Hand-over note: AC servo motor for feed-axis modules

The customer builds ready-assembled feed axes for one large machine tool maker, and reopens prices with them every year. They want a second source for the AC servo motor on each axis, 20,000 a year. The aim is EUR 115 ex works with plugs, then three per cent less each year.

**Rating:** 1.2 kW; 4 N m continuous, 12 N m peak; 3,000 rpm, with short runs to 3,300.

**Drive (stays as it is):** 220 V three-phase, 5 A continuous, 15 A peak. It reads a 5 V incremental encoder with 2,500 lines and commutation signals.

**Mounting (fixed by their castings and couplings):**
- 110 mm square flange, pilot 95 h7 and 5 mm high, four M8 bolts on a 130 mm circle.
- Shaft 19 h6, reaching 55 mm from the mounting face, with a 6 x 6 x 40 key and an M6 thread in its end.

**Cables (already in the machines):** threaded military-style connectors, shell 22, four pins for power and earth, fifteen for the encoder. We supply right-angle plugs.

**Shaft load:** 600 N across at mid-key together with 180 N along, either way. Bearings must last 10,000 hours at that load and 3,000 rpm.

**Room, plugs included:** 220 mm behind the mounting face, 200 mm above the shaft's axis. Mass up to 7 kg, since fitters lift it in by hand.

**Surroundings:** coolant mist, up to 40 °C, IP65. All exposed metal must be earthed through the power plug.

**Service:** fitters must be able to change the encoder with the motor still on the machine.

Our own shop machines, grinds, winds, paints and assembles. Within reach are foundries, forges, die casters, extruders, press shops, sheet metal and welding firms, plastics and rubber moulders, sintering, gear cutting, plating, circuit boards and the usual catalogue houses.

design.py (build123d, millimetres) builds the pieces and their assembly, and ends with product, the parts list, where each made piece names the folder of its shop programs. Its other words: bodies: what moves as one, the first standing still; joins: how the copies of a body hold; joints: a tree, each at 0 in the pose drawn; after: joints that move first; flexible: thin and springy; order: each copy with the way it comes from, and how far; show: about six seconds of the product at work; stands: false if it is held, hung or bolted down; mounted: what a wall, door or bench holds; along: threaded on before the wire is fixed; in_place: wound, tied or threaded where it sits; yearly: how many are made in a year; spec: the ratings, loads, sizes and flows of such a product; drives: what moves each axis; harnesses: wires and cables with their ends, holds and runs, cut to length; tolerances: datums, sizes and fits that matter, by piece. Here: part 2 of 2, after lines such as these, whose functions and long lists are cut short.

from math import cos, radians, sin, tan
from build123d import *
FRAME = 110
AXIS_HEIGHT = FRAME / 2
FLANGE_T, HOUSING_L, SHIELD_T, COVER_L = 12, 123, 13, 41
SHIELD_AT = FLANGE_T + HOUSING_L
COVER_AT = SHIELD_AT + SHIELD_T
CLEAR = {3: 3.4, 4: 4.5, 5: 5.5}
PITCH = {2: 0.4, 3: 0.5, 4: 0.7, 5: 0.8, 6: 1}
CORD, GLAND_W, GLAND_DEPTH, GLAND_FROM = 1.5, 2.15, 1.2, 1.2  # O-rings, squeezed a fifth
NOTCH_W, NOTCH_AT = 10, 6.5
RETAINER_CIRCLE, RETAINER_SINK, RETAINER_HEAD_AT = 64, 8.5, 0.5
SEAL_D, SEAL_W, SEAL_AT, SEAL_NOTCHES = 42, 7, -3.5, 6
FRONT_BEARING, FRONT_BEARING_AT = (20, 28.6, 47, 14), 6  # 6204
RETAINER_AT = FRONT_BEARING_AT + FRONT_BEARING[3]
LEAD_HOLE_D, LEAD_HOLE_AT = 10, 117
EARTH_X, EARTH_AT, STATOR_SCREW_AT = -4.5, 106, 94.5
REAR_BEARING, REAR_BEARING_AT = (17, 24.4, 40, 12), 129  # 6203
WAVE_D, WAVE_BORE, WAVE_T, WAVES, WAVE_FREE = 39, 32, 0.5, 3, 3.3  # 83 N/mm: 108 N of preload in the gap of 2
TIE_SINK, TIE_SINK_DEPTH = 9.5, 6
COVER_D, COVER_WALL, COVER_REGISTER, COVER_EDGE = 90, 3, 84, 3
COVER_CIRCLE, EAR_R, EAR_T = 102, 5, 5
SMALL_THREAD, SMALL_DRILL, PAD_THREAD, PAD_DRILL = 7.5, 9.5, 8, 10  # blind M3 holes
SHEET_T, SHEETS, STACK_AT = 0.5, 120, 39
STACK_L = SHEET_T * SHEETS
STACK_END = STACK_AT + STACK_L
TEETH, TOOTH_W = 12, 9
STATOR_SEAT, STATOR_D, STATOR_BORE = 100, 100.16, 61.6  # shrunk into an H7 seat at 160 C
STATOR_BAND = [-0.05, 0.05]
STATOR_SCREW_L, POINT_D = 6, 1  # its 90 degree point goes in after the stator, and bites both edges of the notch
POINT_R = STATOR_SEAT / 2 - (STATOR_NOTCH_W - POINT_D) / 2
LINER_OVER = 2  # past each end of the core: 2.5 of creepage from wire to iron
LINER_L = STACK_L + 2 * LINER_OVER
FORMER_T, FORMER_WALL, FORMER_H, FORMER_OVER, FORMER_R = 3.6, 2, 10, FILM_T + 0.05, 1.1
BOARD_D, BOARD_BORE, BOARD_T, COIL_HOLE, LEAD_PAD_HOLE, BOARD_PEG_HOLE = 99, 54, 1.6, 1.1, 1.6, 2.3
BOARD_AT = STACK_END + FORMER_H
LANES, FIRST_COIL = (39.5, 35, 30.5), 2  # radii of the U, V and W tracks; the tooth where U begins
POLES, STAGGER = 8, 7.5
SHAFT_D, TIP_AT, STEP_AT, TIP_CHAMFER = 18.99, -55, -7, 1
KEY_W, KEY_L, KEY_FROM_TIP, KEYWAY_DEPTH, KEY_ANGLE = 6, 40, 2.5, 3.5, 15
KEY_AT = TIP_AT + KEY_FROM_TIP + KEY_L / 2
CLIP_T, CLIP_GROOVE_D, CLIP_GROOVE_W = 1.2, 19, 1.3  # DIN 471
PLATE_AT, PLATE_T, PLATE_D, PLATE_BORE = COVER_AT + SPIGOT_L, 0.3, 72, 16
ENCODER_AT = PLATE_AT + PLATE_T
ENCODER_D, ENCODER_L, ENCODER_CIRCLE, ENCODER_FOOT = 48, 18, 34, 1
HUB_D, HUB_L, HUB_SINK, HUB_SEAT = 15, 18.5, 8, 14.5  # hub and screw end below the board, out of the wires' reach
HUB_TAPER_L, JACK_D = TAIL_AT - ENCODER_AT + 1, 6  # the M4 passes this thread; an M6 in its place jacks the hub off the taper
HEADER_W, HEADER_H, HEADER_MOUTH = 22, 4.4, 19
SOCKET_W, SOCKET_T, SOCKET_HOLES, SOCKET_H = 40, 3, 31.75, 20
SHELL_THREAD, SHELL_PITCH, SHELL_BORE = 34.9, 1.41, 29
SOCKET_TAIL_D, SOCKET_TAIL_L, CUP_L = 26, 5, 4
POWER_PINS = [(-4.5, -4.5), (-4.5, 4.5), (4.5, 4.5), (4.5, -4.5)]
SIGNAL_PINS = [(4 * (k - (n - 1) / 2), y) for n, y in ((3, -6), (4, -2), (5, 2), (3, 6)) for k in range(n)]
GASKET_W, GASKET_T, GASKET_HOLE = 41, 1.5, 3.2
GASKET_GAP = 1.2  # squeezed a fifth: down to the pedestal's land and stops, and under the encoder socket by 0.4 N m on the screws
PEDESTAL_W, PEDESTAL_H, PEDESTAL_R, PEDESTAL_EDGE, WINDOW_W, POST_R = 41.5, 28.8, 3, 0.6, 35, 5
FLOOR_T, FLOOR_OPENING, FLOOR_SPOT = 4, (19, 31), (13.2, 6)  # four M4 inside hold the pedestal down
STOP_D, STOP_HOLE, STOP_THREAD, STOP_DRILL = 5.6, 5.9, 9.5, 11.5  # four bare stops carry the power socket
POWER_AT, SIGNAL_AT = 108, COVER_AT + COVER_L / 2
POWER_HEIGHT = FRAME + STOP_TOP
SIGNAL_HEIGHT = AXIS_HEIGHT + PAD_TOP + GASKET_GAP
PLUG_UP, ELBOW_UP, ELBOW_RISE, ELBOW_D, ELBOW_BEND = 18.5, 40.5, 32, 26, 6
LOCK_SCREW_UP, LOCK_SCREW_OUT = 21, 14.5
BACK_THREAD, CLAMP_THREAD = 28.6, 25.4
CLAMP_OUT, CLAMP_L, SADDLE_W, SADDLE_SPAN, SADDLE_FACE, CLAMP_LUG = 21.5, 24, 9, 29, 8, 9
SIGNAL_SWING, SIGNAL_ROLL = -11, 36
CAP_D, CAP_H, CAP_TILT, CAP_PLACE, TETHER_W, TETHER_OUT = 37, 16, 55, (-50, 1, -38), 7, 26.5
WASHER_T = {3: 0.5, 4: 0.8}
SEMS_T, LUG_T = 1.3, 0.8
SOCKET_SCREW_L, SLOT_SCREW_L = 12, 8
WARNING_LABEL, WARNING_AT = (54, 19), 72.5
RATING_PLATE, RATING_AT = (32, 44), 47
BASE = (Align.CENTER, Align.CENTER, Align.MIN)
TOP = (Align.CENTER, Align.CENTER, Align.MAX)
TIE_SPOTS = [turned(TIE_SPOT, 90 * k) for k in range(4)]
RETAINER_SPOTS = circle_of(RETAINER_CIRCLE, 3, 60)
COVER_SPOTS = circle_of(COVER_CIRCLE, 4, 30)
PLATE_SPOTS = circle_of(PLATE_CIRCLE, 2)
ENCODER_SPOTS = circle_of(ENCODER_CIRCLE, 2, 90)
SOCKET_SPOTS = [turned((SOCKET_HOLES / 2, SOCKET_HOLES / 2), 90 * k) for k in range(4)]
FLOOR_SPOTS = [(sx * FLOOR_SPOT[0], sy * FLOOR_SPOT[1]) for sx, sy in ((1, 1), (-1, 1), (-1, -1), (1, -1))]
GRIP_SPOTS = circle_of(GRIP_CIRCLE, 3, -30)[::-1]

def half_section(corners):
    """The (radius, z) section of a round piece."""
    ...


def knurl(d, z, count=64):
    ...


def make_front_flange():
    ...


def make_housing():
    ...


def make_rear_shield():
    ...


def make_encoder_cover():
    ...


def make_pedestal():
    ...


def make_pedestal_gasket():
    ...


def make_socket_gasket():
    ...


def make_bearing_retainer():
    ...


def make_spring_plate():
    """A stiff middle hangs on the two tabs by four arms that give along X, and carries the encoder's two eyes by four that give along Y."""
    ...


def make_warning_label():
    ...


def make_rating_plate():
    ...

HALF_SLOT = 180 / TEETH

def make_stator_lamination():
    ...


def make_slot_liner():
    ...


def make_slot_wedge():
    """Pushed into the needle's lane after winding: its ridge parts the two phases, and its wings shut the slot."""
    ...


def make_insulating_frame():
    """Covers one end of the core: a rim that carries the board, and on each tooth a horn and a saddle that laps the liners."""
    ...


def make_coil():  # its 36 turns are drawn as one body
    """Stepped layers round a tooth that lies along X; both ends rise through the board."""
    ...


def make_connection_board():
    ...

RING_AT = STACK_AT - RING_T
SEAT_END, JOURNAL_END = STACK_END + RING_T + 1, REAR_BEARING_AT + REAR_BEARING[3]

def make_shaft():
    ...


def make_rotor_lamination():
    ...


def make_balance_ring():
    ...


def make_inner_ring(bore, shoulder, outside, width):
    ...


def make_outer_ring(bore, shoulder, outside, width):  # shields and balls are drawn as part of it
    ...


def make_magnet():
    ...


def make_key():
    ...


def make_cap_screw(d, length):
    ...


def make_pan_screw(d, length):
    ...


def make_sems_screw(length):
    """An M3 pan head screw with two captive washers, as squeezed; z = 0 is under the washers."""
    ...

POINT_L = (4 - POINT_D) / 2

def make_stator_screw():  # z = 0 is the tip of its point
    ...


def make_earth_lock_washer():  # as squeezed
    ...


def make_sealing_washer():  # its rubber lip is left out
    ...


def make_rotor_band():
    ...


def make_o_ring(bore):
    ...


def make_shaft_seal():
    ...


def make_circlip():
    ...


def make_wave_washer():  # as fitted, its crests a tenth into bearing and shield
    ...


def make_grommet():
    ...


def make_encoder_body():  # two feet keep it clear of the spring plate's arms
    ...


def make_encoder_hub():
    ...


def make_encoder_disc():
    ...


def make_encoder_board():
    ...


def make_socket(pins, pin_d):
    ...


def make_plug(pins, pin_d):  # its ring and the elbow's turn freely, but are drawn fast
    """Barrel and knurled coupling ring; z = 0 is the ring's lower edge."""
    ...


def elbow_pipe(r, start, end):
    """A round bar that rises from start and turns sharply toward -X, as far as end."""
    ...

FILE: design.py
def make_elbow():
    """Knurled ring, collar and a quarter bend toward -X; z = 0 is the ring's lower edge."""
    outside, inside = elbow_pipe(ELBOW_D / 2, 12, CLAMP_OUT), elbow_pipe(ELBOW_D / 2 - 2.5, 9, CLAMP_OUT + 11)
    with BuildPart() as elbow:
        extrude(knurl(36, 4.5), 7.5, dir=(0, 0, 1))
        Hole(BACK_THREAD / 2 + 1)
        revolve(half_section([(BACK_THREAD / 2, 0), (17.4, 0, 0.6), (17.4, 15.5, 0.6), (14, 15.5), (14, 21.2, 0.6), (10, 21.2), (10, 10),
                              (BACK_THREAD / 2, 10)]), Axis.Z)
        add(outside)
        with BuildSketch(Plane.YZ.offset(-CLAMP_OUT)), Locations((0, ELBOW_RISE)):
            Circle(CLAMP_THREAD / 2)
        extrude(amount=-10)
        with BuildSketch(Plane.YZ.offset(LOCK_SCREW_OUT)), Locations((0, LOCK_SCREW_UP)):
            Circle(3.3)
        extrude(amount=-4)
        add(inside, mode=Mode.SUBTRACT)
        with Locations(Location((LOCK_SCREW_OUT, 0, LOCK_SCREW_UP), (0, 90, 0))):
            Cylinder(2 / 2, 6, align=TOP, mode=Mode.SUBTRACT)
    return elbow.part


def make_cable_clamp():
    """Fluted nut with two spanner flats and the two lugs of the saddles."""
    with BuildPart() as clamp:
        revolve(half_section([(CLAMP_THREAD / 2, 0), (14.7, 0, 0.6), (14.7, 3), (15.5, 4), (15.5, 16), (18, 18.5), (18, CLAMP_L - 0.5),
                              (8.5, CLAMP_L - 0.5), (8.5, 14), (CLAMP_THREAD / 2, 14)]), Axis.Z)
        with BuildSketch(Plane.XY.offset(4.5)):
            with PolarLocations(15.2, 6, 30):
                RectangleRounded(3, 4, 0.8)
        extrude(amount=14)
        Box(32, 40, 4 * CLAMP_L, mode=Mode.INTERSECT)
        with BuildSketch(Plane.YZ):
            with Locations([(side * SADDLE_SPAN / 2, CLAMP_L + SADDLE_W / 2) for side in (1, -1)]):
                Circle(SADDLE_W / 2 - 0.5)
                Rectangle(5, SADDLE_W / 2 + 1, align=(Align.CENTER, Align.MAX))
                Circle(CLEAR[4] / 2, mode=Mode.SUBTRACT)
        extrude(amount=CLAMP_LUG / 2, both=True)
    return clamp.part


def make_clamp_saddle():
    with BuildPart() as saddle:
        with BuildSketch(Plane.YZ):
            SlotCenterToCenter(SADDLE_SPAN, SADDLE_W)
        extrude(amount=SADDLE_FACE)
        with Locations((3.5, 0, 0)):
            Cylinder(8.5, SADDLE_W)
            Hole(6)
        split(bisect_by=Plane.YZ.offset(CLAMP_LUG / 2))
        for side, d in ((1, CLEAR[4]), (-1, 4)):
            with Locations(Location((0, side * SADDLE_SPAN / 2, 0), (0, 90, 0))):
                Hole(d / 2)
    return saddle.part


def make_dust_cap():
    """Flange gasket, tether and cap in one; the cap hangs over the housing's left shoulder."""
    lying = Location(CAP_PLACE, (0, -CAP_TILT, 0))
    brim = (lying * Pos(CAP_D / 2, 0, 1)).position
    with BuildPart() as cap:
        with BuildSketch():
            RectangleRounded(GASKET_W, GASKET_W, PEDESTAL_R)
            Circle(SOCKET_TAIL_D / 2 + 2, mode=Mode.SUBTRACT)
            with Locations(SOCKET_SPOTS):
                Circle(STOP_HOLE / 2, mode=Mode.SUBTRACT)
        extrude(amount=GASKET_T)
        with BuildLine(Plane.XZ) as way:
            FilletPolyline((-GASKET_W / 2, GASKET_T / 2), (-TETHER_OUT, GASKET_T / 2), (brim.X, brim.Z), radius=9)
        with BuildSketch(Plane.YZ.offset(-GASKET_W / 2)):
            Rectangle(TETHER_W, GASKET_T, align=(Align.CENTER, Align.MIN))
        sweep(path=way.line)
        with Locations(lying):
            Cylinder(CAP_D / 2 + 1.5, 2, align=BASE)
            Cylinder(CAP_D / 2, CAP_H, align=BASE)
            with Locations((-CAP_D / 2 - 1.5, 0, 0)):  # pull tab
                Cylinder(5, 2, align=BASE)
            with Locations((0, 0, 2)):
                Cylinder(SHELL_THREAD / 2 - 0.3, CAP_H, align=BASE, mode=Mode.SUBTRACT)
    return cap.part


# ---------------------------------------------------------------- places

def on_axis(station, turn=0, spot=(0, 0)):
    """Z toward the rear and Y up, at a station; turned about the shaft."""
    return Plane((0, station, AXIS_HEIGHT), x_dir=(-1, 0, 0), z_dir=(0, 1, 0)).location * Rot(0, 0, turn) * Pos(*spot)


def rotor_turn(half):
    return KEY_ANGLE + half * STAGGER


FORWARD = Rot(180, 0, 0)
POWER, SIGNAL = Pos(0, POWER_AT, POWER_HEIGHT), Pos(0, SIGNAL_AT, SIGNAL_HEIGHT)
ELBOWS = [POWER * Pos(0, 0, ELBOW_UP), SIGNAL * Pos(0, 0, ELBOW_UP) * Rot(0, 0, SIGNAL_SWING)]
OUTLET = Plane((-CLAMP_OUT, 0, ELBOW_RISE), x_dir=(0, -1, 0), z_dir=(-1, 0, 0)).location
CLAMPS = [elbow * OUTLET * Rot(0, 0, roll) for elbow, roll in zip(ELBOWS, (0, SIGNAL_ROLL))]
SADDLES = [clamp * Pos(0, 0, CLAMP_L + SADDLE_W / 2) * Rot(0, 0, side) for clamp in CLAMPS for side in (0, 180)]
SOCKET_SEATS = [socket * Pos(x, y, SOCKET_T) for socket in (POWER, SIGNAL) for x, y in SOCKET_SPOTS]
GLAND_MID = GLAND_FROM + GLAND_W / 2
GASKET_UNDER = Pos(0, 0, -(GASKET_GAP + GASKET_T) / 2)  # a gasket at its free thickness, in the gap under a face

if __name__ == "__main__":
    stator_sheet, rotor_sheet, liner, former = make_stator_lamination(), make_rotor_lamination(), make_slot_liner(), make_insulating_frame()
    coil, magnet, balance_ring, sealing_washer = make_coil(), make_magnet(), make_balance_ring(), make_sealing_washer()
    elbow, cable_clamp, saddle, body_ring = make_elbow(), make_cable_clamp(), make_clamp_saddle(), make_o_ring(98)
    tie_screw, retainer_screw, cover_screw = make_cap_screw(5, 16), make_cap_screw(4, 25), make_cap_screw(4, 12)
    wedge, pedestal_screw = make_slot_wedge(), make_cap_screw(4, 10)
    socket_screw, slot_screw = make_sems_screw(SOCKET_SCREW_L), make_sems_screw(SLOT_SCREW_L)
    plate_screw, clamp_screw, lock_screw = make_pan_screw(3, 6), make_pan_screw(4, 16), make_pan_screw(2, 4)
    assembly = Compound(children=[
        on_axis(0) * make_housing(),  # Housing-1
        on_axis(0) * make_front_flange(),  # Front flange-1
        on_axis(SHIELD_AT) * make_rear_shield(),  # Rear shield-1
        on_axis(COVER_AT) * make_encoder_cover(),  # Encoder cover-1
        *[on_axis(NOTCH_AT, spot=s) * FORWARD * tie_screw for s in TIE_SPOTS],  # Flange screw
        *[on_axis(COVER_AT - TIE_SINK_DEPTH, spot=s) * tie_screw for s in TIE_SPOTS],  # Shield screw
        *[on_axis(COVER_AT + EAR_T, spot=s) * cover_screw for s in COVER_SPOTS],  # Cover screw
        *[on_axis(z) * body_ring for z in (FLANGE_T + GLAND_MID, SHIELD_AT - GLAND_MID)],  # Body O-ring
        on_axis(COVER_AT + GLAND_MID) * make_o_ring(81),  # Cover O-ring-1
        on_axis(SEAL_AT) * make_shaft_seal(),  # Shaft seal-1
        on_axis(RETAINER_AT) * make_bearing_retainer(),  # Bearing retainer-1
        *[on_axis(RETAINER_HEAD_AT, spot=s) * sealing_washer for s in RETAINER_SPOTS],  # Sealing washer
        *[on_axis(RETAINER_HEAD_AT, spot=s) * FORWARD * retainer_screw for s in RETAINER_SPOTS],  # Retainer screw
        on_axis(FRONT_BEARING_AT) * make_inner_ring(*FRONT_BEARING),  # Front bearing inner-1
        on_axis(FRONT_BEARING_AT) * make_outer_ring(*FRONT_BEARING),  # Front bearing outer-1
        on_axis(REAR_BEARING_AT) * make_inner_ring(*REAR_BEARING),  # Rear bearing inner-1
        on_axis(REAR_BEARING_AT) * make_outer_ring(*REAR_BEARING),  # Rear bearing outer-1
        on_axis(JOURNAL_END) * make_wave_washer(),  # Wave washer-1
        *[on_axis(STACK_AT + k * SHEET_T) * stator_sheet for k in range(SHEETS)],  # Stator lamination
        Pos(0, STATOR_SCREW_AT, AXIS_HEIGHT + POINT_R) * make_stator_screw(),  # Stator screw-1
        *[on_axis(STACK_AT - LINER_OVER, (2 * k + 1) * HALF_SLOT) * liner for k in range(TEETH)],  # Slot liner
        on_axis(STACK_AT) * FORWARD * former,  # Insulating frame-1
        on_axis(STACK_END) * former,  # Insulating frame-2
        *[on_axis(STACK_AT + STACK_L / 2, 2 * k * HALF_SLOT) * coil for k in range(TEETH)],  # Coil
        *[on_axis(STACK_AT - LINER_OVER, (2 * k + 1) * HALF_SLOT) * wedge for k in range(TEETH)],  # Slot wedge
        on_axis(BOARD_AT) * make_connection_board(),  # Connection board-1
        on_axis(0, KEY_ANGLE) * make_shaft(),  # Shaft-1
        on_axis(KEY_AT, KEY_ANGLE, (SHAFT_D / 2 - KEYWAY_DEPTH, 0)) * Rot(0, 90, 0) * make_key(),  # Key-1
        on_axis(FRONT_BEARING_AT - CLIP_T) * make_circlip(),  # Circlip-1
        *[on_axis(STACK_AT + k * SHEET_T, rotor_turn(2 * k // SHEETS)) * rotor_sheet for k in range(SHEETS)],  # Rotor lamination
        *[on_axis(STACK_AT + h * STACK_L / 2, rotor_turn(h) + 360 * k / POLES) * magnet for h in (0, 1) for k in range(POLES)],  # Magnet
        on_axis(STACK_AT) * make_rotor_band(),  # Rotor band-1
        *[on_axis(z, KEY_ANGLE) * balance_ring for z in (RING_AT, STACK_END)],  # Balance ring
        on_axis(PLATE_AT) * make_spring_plate(),  # Spring plate-1
        on_axis(ENCODER_AT) * make_encoder_body(),  # Encoder body-1
        on_axis(ENCODER_AT + ENCODER_L) * make_encoder_board(),  # Encoder board-1
        on_axis(ENCODER_AT) * make_encoder_hub(),  # Encoder hub-1
        on_axis(ENCODER_AT + ENCODER_L - 2.5) * make_encoder_disc(),  # Encoder disc-1
        on_axis(ENCODER_AT + HUB_SEAT) * make_cap_screw(4, 12),  # Hub screw-1
        *[on_axis(PLATE_AT, spot=s) * FORWARD * plate_screw for s in ENCODER_SPOTS],  # Plate screw
        *[on_axis(ENCODER_AT, spot=s) * slot_screw for s in PLATE_SPOTS],  # Aligning screw
        Pos(0, LEAD_HOLE_AT, FRAME) * make_grommet(),  # Grommet-1
        Pos(EARTH_X, EARTH_AT, FRAME) * make_earth_lock_washer(),  # Earth lock washer-1
        Pos(EARTH_X, EARTH_AT, FRAME + LUG_T + WASHER_T[4]) * make_pan_screw(4, 6),  # Earth screw-1
        Pos(0, POWER_AT, FRAME + GASKET_GAP) * GASKET_UNDER * make_pedestal_gasket(),  # Pedestal gasket-1
        SIGNAL * GASKET_UNDER * make_socket_gasket(),  # Socket gasket-1
        Pos(0, POWER_AT, FRAME) * make_pedestal(),  # Pedestal-1
        POWER * GASKET_UNDER * make_dust_cap(),  # Dust cap-1
        POWER * make_socket(POWER_PINS, 3),  # Power socket-1
        SIGNAL * make_socket(SIGNAL_PINS, 1.6),  # Encoder socket-1
        *[Pos(x, POWER_AT + y, FRAME + FLOOR_T) * pedestal_screw for x, y in FLOOR_SPOTS],  # Pedestal screw
        *[seat * socket_screw for seat in SOCKET_SEATS],  # Socket screw
        POWER * Pos(0, 0, PLUG_UP) * make_plug(POWER_PINS, 3),  # Power plug-1
        SIGNAL * Pos(0, 0, PLUG_UP) * make_plug(SIGNAL_PINS, 1.6),  # Encoder plug-1
        *[place * elbow for place in ELBOWS],  # Plug elbow
        *[place * Location((LOCK_SCREW_OUT, 0, LOCK_SCREW_UP), (0, 90, 0)) * lock_screw for place in ELBOWS],  # Elbow screw
        *[place * cable_clamp for place in CLAMPS],  # Cable clamp
        *[place * saddle for place in SADDLES],  # Clamp saddle
        *[place * Location((SADDLE_FACE, SADDLE_SPAN / 2, 0), (0, 90, 0)) * clamp_screw for place in SADDLES],  # Clamp screw
        Plane.YZ.offset(FRAME / 2).location * Pos(WARNING_AT, AXIS_HEIGHT) * make_warning_label(),  # Warning label-1
        Pos(0, RATING_AT, FRAME) * make_rating_plate(),  # Rating plate-1
    ])


# ---------------------------------------------------------------- product

def copies(name, count, first=1):
    return [f"{name}-{k}" for k in range(first, first + count)]


def made(folder, material, finish, **more):
    return {"folder": folder, "material": material, "finish": finish, **more}


def thread(d, start, end, male=False):
    return {"male": male, "d": d, "pitch": PITCH.get(d, SHELL_PITCH), "from": list(start), "to": list(end)}


def sems(length, washer):
    return {"bought": f"pan head screw with captive spring and {washer} washers M3 x {length}", "finish": "nickel", "grams": round(0.6 + length / 22, 1),
            "threads": [thread(3, (0, 0, 0), (0, 0, SEMS_T - length), True)]}


def put(names, way, travel):
    return {"put": [names] if isinstance(names, str) else names, "from": list(way), "travel": travel}


def way_of(place, direction):
    return list((place * Pos(*direction)).position - place.position)


def cups(socket, pins):
    """The solder cups under a socket, by pin number."""
    return {str(k): list((socket * Pos(x, y, -SOCKET_TAIL_L - CUP_L)).position) for k, (x, y) in enumerate(pins, 1)}


def in_pedestal(points):
    return [[x, POWER_AT + y, FRAME + z] for x, y, z in points]


def plug_group(plug, k):
    """A plug gets its elbow and cable clamp on the bench."""
    pair = (2 * k - 1, 2 * k)
    return {"group": plug.lower(), "steps": [
        {"put": [f"{plug}-1"]},
        put(f"Plug elbow-{k}", ABOVE, 15),
        put(f"Elbow screw-{k}", way_of(ELBOWS[k - 1], (1, 0, 0)), 10),
        put(f"Cable clamp-{k}", way_of(CLAMPS[k - 1], (0, 0, 1)), 15),
        *[put(f"Clamp saddle-{j}", way_of(SADDLES[j - 1], (0, 0, 1)), 12) for j in pair],
        *[put(f"Clamp screw-{j}", way_of(SADDLES[j - 1], (1, 0, 0)), 20) for j in pair]]}


FRONT, REAR, ABOVE = (0, -1, 0), (0, 1, 0), (0, 0, 1)
STATOR_SHEETS, ROTOR_SHEETS = copies("Stator lamination", SHEETS), copies("Rotor lamination", SHEETS)
HALF_CORES = [ROTOR_SHEETS[:SHEETS // 2], ROTOR_SHEETS[SHEETS // 2:]]
COILS, LINERS, WEDGES = (copies(name, TEETH) for name in ("Coil", "Slot liner", "Slot wedge"))
MAGNETS = copies("Magnet", 2 * POLES)
ENCODER_PARTS = ["Encoder body-1", "Encoder board-1", "Encoder hub-1", "Encoder disc-1"]
BLACK = "#1c1c1c paint"
ENCODER = "optical encoder 48 mm, 2500 lines with UVW tracks, 1:10 taper bore with M6 jacking thread, 5 V 1 W"
CLAMP = "cable clamp MS3057-12A"
SOCKET_THREADS = [thread(SHELL_THREAD, (0, 0, SOCKET_T + 4), (0, 0, SOCKET_T + SOCKET_H), True)]
PLUG_THREADS = [thread(SHELL_THREAD, (0, 0, 0), (0, 0, 14)), thread(BACK_THREAD, (0, 0, 19), (0, 0, 32), True)]
SIGNALS = [("SCREEN", "black-red"), ("+5V", "red"), ("0V", "black"), ("A+", "blue"), ("B+", "green"), ("Z+", "yellow"),
           ("A-", "violet"), ("B-", "orange"), ("Z-", "pink"), ("HU+", "brown"), ("HV+", "grey"), ("HW+", "white"),
           ("HU-", "brown-black"), ("HV-", "grey-black"), ("HW-", "white-black")]
POWER_CUPS = cups(POWER, POWER_PINS)
# Colour; free length from board to grommet, 25 or more too short to reach the shaft; and the loop in the pedestal that lets the socket lift
PHASE_LEADS = [("U", "red", 39, [(-6, 9, 7), (-13, 3, 11), (-10, -6, 12), (-3, -5, 12), (-3, 2, 15)]),
               ("V", "white", 24, [(5, 12, 7), (13, 5, 11), (10, -4, 12), (3, -3, 12), (3, 2, 15)]),
               ("W", "black", 32, [(0, 1, 7), (-2, -8, 7), (4, -13, 11), (12, -9, 15), (11, -3, 16)])]
LIFT_L = 75
EARTH_LOOP = [(5, -14, 6), (-2, -14, 9), (-10, -9, 14), (-14, -1, 16), (-9, 1, 15)]
HEADER_AT = ENCODER_AT + ENCODER_L + BOARD_T + HEADER_H / 2
SIGNAL_LOOP = [[x, HEADER_AT + y, AXIS_HEIGHT + z] for x, y, z in ((-34, -3, 0), (-32, -12, 12), (-24, -4, 24), (-14, 7, 27), (15, 3, 28), (7, -6, 33))]

product = {
    "name": "AC servo motor, 110 mm flange, 1.2 kW",
    "yearly": 20000,
    "pieces": {
        "Housing": made("housing", "aluminium 6063-T6", BLACK),
        "Front flange": made("front_flange", "aluminium A380", "aluminium", inside=BLACK),  # black wherever it isn't machined
        "Rear shield": made("rear_shield", "aluminium A380", BLACK),
        "Encoder cover": made("encoder_cover", "aluminium A380", BLACK),
        "Pedestal": made("pedestal", "aluminium A380", BLACK),
        "Shaft": made("shaft", "steel C45", "steel"),
        "Bearing retainer": made("bearing_retainer", "structural steel S355", "zinc steel"),
        "Stator lamination": made("stator_lamination", "electrical steel M400-50A", "steel"),
        "Rotor lamination": made("rotor_lamination", "electrical steel M400-50A", "steel"),
        "Slot liner": made("slot_liner", "PET", "white plastic"),
        "Slot wedge": made("slot_wedge", "PET", "white plastic"),
        "Insulating frame": made("insulating_frame", "PBT-GF30 V0", "black plastic"),
        "Connection board": made("connection_board", "FR4", "green plastic"),
        "Balance ring": made("balance_ring", "aluminium 5052-H32", "aluminium"),
        "Spring plate": made("spring_plate", "stainless spring steel 301", "stainless steel"),
        "Pedestal gasket": made("pedestal_gasket", "rubber NBR", "black rubber"),
        "Socket gasket": made("socket_gasket", "rubber NBR", "black rubber"),
        "Warning label": made("warning_label", "PET", "white plastic"),
        "Rating plate": made("rating_plate", "PET", "#8c8f94 plastic"),
        # The wire comes on the reel and is needle-wound in place: 144 turns a phase, 53 V per 1000 rpm, 1.3 ohm between lines
        "Coil": {"bought": "enamelled copper winding wire 0.9 mm grade 2, 6 m, 0.16 ohm, 4 W at 5 A", "material": "copper", "finish": "copper", "grams": 34},
        "Magnet": {"bought": "arc magnet NdFeB N38SH, 42 degrees x 30 x 3.5", "finish": "nickel", "grams": 12},
        "Rotor band": {"bought": "aramid banding tape with epoxy, 0.3 thick", "finish": "#c9b36a plastic", "grams": 5},
        "Front bearing inner": {"bought": "BEARING 6204"},
        "Front bearing outer": {"bought": "BEARING 6204"},
        "Rear bearing inner": {"bought": "BEARING 6203"},
        "Rear bearing outer": {"bought": "BEARING 6203"},
        "Wave washer": {"bought": f"bearing preload wave washer {WAVE_D} x {WAVE_BORE} x {WAVE_T}, {WAVES} waves, {WAVE_FREE} high when free",
                        "material": "spring steel", "finish": "blackened steel", "grams": 1.5, "flexible": True},
        "Circlip": {"bought": "circlip DIN 471 20 x 1.2", "material": "spring steel", "finish": "blackened steel", "grams": 1.3, "flexible": True},
        "Key": {"bought": "parallel key DIN 6885 A 6 x 6 x 40", "material": "steel C45", "finish": "steel", "grams": 11},
        "Shaft seal": {"bought": "rotary shaft lip seal TC 20 x 42 x 7 NBR", "material": "rubber NBR", "finish": "black rubber", "grams": 12},
        "Body O-ring": {"bought": "ORING 98x1.5"},
        "Cover O-ring": {"bought": "ORING 81x1.5"},
        "Sealing washer": {"bought": "bonded sealing washer M4, 4.5 x 7 x 1", "finish": "zinc steel", "grams": 0.2},
        "Grommet": {"bought": "three-hole rubber grommet for a 10 mm hole in a 5 mm wall", "material": "rubber NBR", "finish": "black rubber",
                    "grams": 0.7},
        "Encoder body": {"bought": ENCODER, "finish": "aluminium", "grams": 65,
                         "threads": [thread(3, (x, y, 0), (x, y, SMALL_THREAD)) for x, y in ENCODER_SPOTS]},
        "Encoder board": {"bought": ENCODER, "finish": "green plastic", "grams": 8},
        "Encoder hub": {"bought": ENCODER, "finish": "brass", "grams": 21, "threads": [thread(JACK_D, (0, 0, HUB_SEAT), (0, 0, HUB_TAPER_L))]},
        "Encoder disc": {"bought": ENCODER, "finish": "clear", "material": "glass", "grams": 3},
        "Power socket": {"bought": "flanged socket MS3102A shell 22, 4 pins, 500 V 25 A", "finish": BLACK, "grams": 42, "threads": SOCKET_THREADS},
        "Encoder socket": {"bought": "flanged socket MS3102A shell 22, 15 pins, 5 A", "finish": BLACK, "grams": 42, "threads": SOCKET_THREADS},
        "Power plug": {"bought": "plug MS3108A shell 22, 4 contacts, 500 V 25 A", "finish": BLACK, "grams": 58, "threads": PLUG_THREADS},
        "Encoder plug": {"bought": "plug MS3108A shell 22, 15 contacts, 5 A", "finish": BLACK, "grams": 58, "threads": PLUG_THREADS},
        "Plug elbow": {"bought": "90 degree backshell for MS3108A shell 22", "finish": BLACK, "grams": 44,
                       "threads": [thread(BACK_THREAD, (0, 0, 0), (0, 0, 10)),
                                   thread(CLAMP_THREAD, (-CLAMP_OUT, 0, ELBOW_RISE), (-CLAMP_OUT - 10, 0, ELBOW_RISE), True),
                                   thread(2, (LOCK_SCREW_OUT, 0, LOCK_SCREW_UP), (LOCK_SCREW_OUT - 5, 0, LOCK_SCREW_UP))]},
        "Cable clamp": {"bought": CLAMP, "finish": BLACK, "grams": 30, "threads": [thread(CLAMP_THREAD, (0, 0, 0), (0, 0, 14))]},
        "Clamp saddle": {"bought": "saddle for " + CLAMP, "finish": BLACK, "grams": 3,
                         "threads": [thread(4, (CLAMP_LUG / 2, -SADDLE_SPAN / 2, 0), (SADDLE_FACE, -SADDLE_SPAN / 2, 0))]},
        "Dust cap": {"bought": "rubber dust cap with tether and flange gasket, shell 22", "material": "rubber NBR", "finish": "black rubber", "grams": 8},
        "Flange screw": {"bought": "ISO4762 M5x16", "finish": "stainless steel"},
        "Shield screw": {"bought": "ISO4762 M5x16", "finish": "stainless steel"},
        "Retainer screw": {"bought": "ISO4762 M4x25", "finish": "blackened steel"},
        "Cover screw": {"bought": "ISO4762 M4x12", "finish": "stainless steel"},
        "Hub screw": {"bought": "ISO4762 M4x12"},
        "Stator screw": {"bought": "set screw with cone point ISO 4027 M4 x 6", "finish": "blackened steel", "grams": 0.4,
                         "threads": [thread(4, (0, 0, STATOR_SCREW_L), (0, 0, POINT_L), True)]},
        "Plate screw": {"bought": "ISO7045 M3x6"},
        "Aligning screw": sems(SLOT_SCREW_L, "flat"),
        "Earth screw": {"bought": "ISO7045 M4x6"},
        "Earth lock washer": {"bought": "serrated lock washer DIN 6798 A M4", "material": "spring steel", "finish": "zinc steel", "grams": 0.2},
        "Pedestal screw": {"bought": "ISO4762 M4x10"},
        "Socket screw": sems(SOCKET_SCREW_L, "toothed"),  # the teeth cut through the sockets' paint and earth their shells
        "Clamp screw": {"bought": "ISO7045 M4x16", "finish": "blackened steel"},
        "Elbow screw": {"bought": "ISO7045 M2x4", "finish": "blackened steel"},
    },
    "bodies": {
        "frame": ["Housing-1"],
        "rotor": ["Shaft-1", "Key-1", "Circlip-1", "Front bearing inner-1", "Rear bearing inner-1", *ROTOR_SHEETS, *MAGNETS,
                  "Rotor band-1", *copies("Balance ring", 2), "Encoder hub-1", "Encoder disc-1", "Hub screw-1"],
    },
    "joins": [
        # The sheets are bonded by their baking varnish
        *[[a, b, "glue"] for stack in (STATOR_SHEETS, *HALF_CORES) for a, b in zip(stack, stack[1:])],
        # Housing and bearings are warmed and shrunk on; core, rings and key are pressed cold
        *[[sheet, "Housing-1", "press"] for sheet in STATOR_SHEETS],
        *[[part, "Shaft-1", "press"] for part in (*ROTOR_SHEETS, *copies("Balance ring", 2), "Front bearing inner-1", "Rear bearing inner-1", "Key-1")],
        *[[magnet, HALF_CORES[k // POLES][SHEETS // 4], "glue"] for k, magnet in enumerate(MAGNETS)],
        *[["Rotor band-1", magnet, "glue"] for magnet in MAGNETS],
        # The glue is the dipping varnish, which bonds core, liners, frames, coils and wedges after winding
        ["Insulating frame-1", STATOR_SHEETS[0], "glue"],
        ["Insulating frame-2", STATOR_SHEETS[-1], "glue"],
        *[[wedge, liner, "glue"] for wedge, liner in zip(WEDGES, LINERS)],
        *[[coil, frame, "tie"] for coil in COILS for frame in copies("Insulating frame", 2)],
        *[[coil, "Connection board-1", "solder"] for coil in COILS],
        ["Circlip-1", "Shaft-1", "snap"],
        ["Shaft seal-1", "Front flange-1", "press"],
        ["Grommet-1", "Housing-1", "snap"],
        ["Warning label-1", "Housing-1", "glue"],
        ["Rating plate-1", "Housing-1", "glue"],
    ],
    "joints": [{"name": "shaft", "type": "hinge", "on": "frame", "moves": "rotor", "at": [0, FRONT_BEARING_AT, AXIS_HEIGHT], "axis": [0, 1, 0]}],
    # 0.8 N m/A: 4 N m at 5 A, 12 N m at 15 A; 3000 rpm rated, 3300 at most. About 105 W of heat leave by ribs and flange.
    "drives": [{"joint": "shaft", "by": [COILS[FIRST_COIL], "Magnet-1"], "rated": 4, "peak": 12, "speed": 19800, "brake": False}],
    "order": [
        {"group": "stator", "steps": [
            {"put": STATOR_SHEETS[:1]},
            *[put(sheet, REAR, 2) for sheet in STATOR_SHEETS[1:]],
            put(LINERS, REAR, STACK_L + 5),
            put("Insulating frame-1", FRONT, 10),
            put("Insulating frame-2", REAR, 10),
            {"put": COILS, "in_place": "wound"},
            put(WEDGES, REAR, LINER_L + FORMER_H),
            put("Connection board-1", REAR, 10)]},
        *[{"group": f"half core {k}", "steps": [{"put": stack[:1]}, *[put(sheet, REAR, 2) for sheet in stack[1:]]]}
          for k, stack in enumerate(HALF_CORES, 1)],
        {"group": "flange", "steps": [{"put": ["Front flange-1"]}, put("Body O-ring-1", REAR, 12)]},
        {"group": "rotor", "steps": [
            {"put": ["Shaft-1"]},
            put("Balance ring-1", REAR, 130),
            put("@half core 1", REAR, 130),
            put("@half core 2", REAR, 100),
            put("Balance ring-2", REAR, 70),
            *[put(magnet, way_of(on_axis(0, rotor_turn(k // POLES) + 360 * k / POLES), (1, 0, 0)), 15) for k, magnet in enumerate(MAGNETS)],
            {"put": ["Rotor band-1"], "in_place": "wound"},
            put("Bearing retainer-1", FRONT, 85),
            put(["Front bearing inner-1", "Front bearing outer-1"], FRONT, 80),
            put("Circlip-1", FRONT, 65),
            put(["Rear bearing inner-1", "Rear bearing outer-1"], REAR, 40),
            put("@flange", FRONT, 80),
            put(copies("Sealing washer", 3), FRONT, 10),
            put(copies("Retainer screw", 3), FRONT, 35)]},
        {"group": "shield", "steps": [
            {"put": ["Rear shield-1"]}, put("Body O-ring-2", FRONT, 12), put("Cover O-ring-1", REAR, 8), put("Wave washer-1", FRONT, 20)]},
        {"group": "encoder", "steps": [
            {"put": ENCODER_PARTS}, put("Spring plate-1", FRONT, 10), put(copies("Plate screw", 2), FRONT, 10)]},
        {"group": "cover", "steps": [
            {"put": ["Encoder cover-1"]}, put("Socket gasket-1", ABOVE, 10), put("Encoder socket-1", ABOVE, 15),
            put(copies("Socket screw", 4, 5), ABOVE, 40)]},
        plug_group("Power plug", 1),
        plug_group("Encoder plug", 2),
        {"put": ["Housing-1"]},
        # A mandrel that is keyed in the slot mouths clocks the stator; its screw follows when the housing has cooled
        put("@stator", REAR, 115),
        put("Stator screw-1", ABOVE, 10),
        put("@rotor", FRONT, 170),
        put(copies("Flange screw", 4), FRONT, 30),
        put("Grommet-1", ABOVE, 10),
        put("Earth lock washer-1", ABOVE, 10),
        put("Earth screw-1", ABOVE, 10),
        put("Pedestal gasket-1", ABOVE, 10),
        put("Pedestal-1", ABOVE, 10),
        put(copies("Pedestal screw", 4), ABOVE, 45),
        put("Dust cap-1", ABOVE, 65),
        put("Power socket-1", ABOVE, 15),
        put(copies("Socket screw", 4), ABOVE, 40),
        put("@shield", REAR, 40),
        put(copies("Shield screw", 4), REAR, 30),
        put("Shaft seal-1", FRONT, 65),
        put("@encoder", REAR, 20),
        put("Hub screw-1", REAR, 30),
        put(copies("Aligning screw", 2), REAR, 35),
        put("@cover", REAR, 40),
        put(copies("Cover screw", 4), REAR, 55),
        put("Key-1", way_of(on_axis(0, KEY_ANGLE), (1, 0, 0)), 10),
        put("Warning label-1", (1, 0, 0), 5),
        put("Rating plate-1", ABOVE, 5),
        # Both plugs are unwired and three turns on; the user solders the cables in and screws them home
        put("@power plug", ABOVE, 20),
        put("@encoder plug", ABOVE, 55),
    ],
    # Both supplies, the fuses, the overload cut-out and the stop circuit belong to the drive, which is left out.
    #   220 V three-phase, 5 A (15 A peak): power socket 2, 3, 4 - phase leads - connection board - four coils a phase - star
    #   Protective earth: power socket 1 - earth lead - lug on the housing - bare joint faces, screws and toothed washers - all other metal
    #   5 V, 0.2 A: encoder socket 2, 3 - encoder harness - encoder; its six signal pairs go back through pins 4 to 15
    "harnesses": [
        {"name": "Earth lead", "after": "Grommet-1",
         "ends": {"lug": {"on": "Earth screw-1", "by": "ring M4", "at": [EARTH_X, EARTH_AT, FRAME + WASHER_T[4]], "out": [1, -1, 0],
                          "row": [0, 0, 1]},
                  "pin": {"on": "Power socket-1", "by": "solder", "at": POWER_CUPS["1"], "out": [0, 0, -1]}},
         "runs": [["lug", LIFT_L, *in_pedestal(EARTH_LOOP), "pin"]],
         "wires": [["PE", "lug.1", "pin.1", "AWG18 green-yellow PTFE", 0]]},
        *[{"name": f"Phase lead {phase}", "after": "Grommet-1",
           "ends": {"board": {"board": "Connection board-1", "ref": f"J{k}", "out": [0, 1, 0]},
                    "pin": {"on": "Power socket-1", "by": "solder", "at": POWER_CUPS[str(k + 1)], "out": [0, 0, -1]}},
           "holds": {"grip": {"by": "Grommet-1", "at": [x, LEAD_HOLE_AT + y, FRAME - 2.5], "along": [0, 0, 1]}},
           "runs": [["board", length, "grip", LIFT_L, *in_pedestal(loop), "pin"]],
           "wires": [[phase, "board.1", "pin.1", f"AWG18 {colour} silicone 600 V", 5]]}
          for k, ((phase, colour, length, loop), (x, y)) in enumerate(zip(PHASE_LEADS, GRIP_SPOTS), 1)],
        # Soldered to its socket and tested on the bench; the plug passes the cover's window, and goes in as the cover is put on
        {"name": "Encoder harness", "after": "Socket gasket-1",
         "ends": {"enc": {"on": "Encoder board-1", "by": "PicoBlade 15", "at": [-HEADER_MOUTH, HEADER_AT, AXIS_HEIGHT], "out": [-1, 0, 0],
                          "row": [0, 0, 1], "after": "Aligning screw-2"},
                  "pin": {"on": "Encoder socket-1", "by": "solder", "at": [0, SIGNAL_AT, SIGNAL_HEIGHT - SOCKET_TAIL_L - CUP_L],
                          "out": [0, 0, -1], "pins": cups(SIGNAL, SIGNAL_PINS)}},
         "holds": {"dab": {"by": "glue", "on": "Encoder cover-1", "at": [0, COVER_AT + COVER_L - COVER_WALL - 2.3, AXIS_HEIGHT + 27],
                           "along": [1, 0, 0], "after": "Socket screw-8"}},
         "runs": [{"via": ["enc", 90, *SIGNAL_LOOP[:4], "dab", 55, *SIGNAL_LOOP[4:], "pin"], "cover": "twisted"}],
         "wires": [[net, f"enc.{k}", f"pin.{k}", f"AWG28 {colour} PTFE", 0.2 if net in ("+5V", "0V") else 0.02]
                   for k, (net, colour) in enumerate(SIGNALS, 1)]},
    ],
    "show": [{"move": {"shaft": 90}, "seconds": 0.8}, {"move": {"shaft": 180}, "seconds": 0.8},
             {"move": {"shaft": 1260}, "seconds": 2.4, "steady": True}, {"move": {"shaft": 0}, "seconds": 2}],
    # Both sides of the stator's shrink fit
    "tolerances": {
        "Housing": {"features": [{"at": [STATOR_SEAT / 2, 0, STACK_AT + STACK_L / 2], "size": "H7"}]},
        "Stator lamination": {"features": [{"at": [STATOR_D / 2, 0, SHEET_T / 2], "size": STATOR_BAND}]},
    },
    "mounted": ["Front flange-1"],
    "stands": False,
    "spec": {
        "grams": 6150,
        "volts": 220, "watts": 1200, "ip": 65,
        "mates": [["Front flange-1", "PCD 130"]],
        "loads": [{"joint": "shaft", "newton_metres": 12},
                  {"on": "Shaft-1", "newtons": 600, "way": [0, 0, -1], "at": [0, KEY_AT, AXIS_HEIGHT]},
                  {"on": "Shaft-1", "newtons": 180, "way": [0, 1, 0], "at": [0, TIP_AT, AXIS_HEIGHT]}],
    },
}
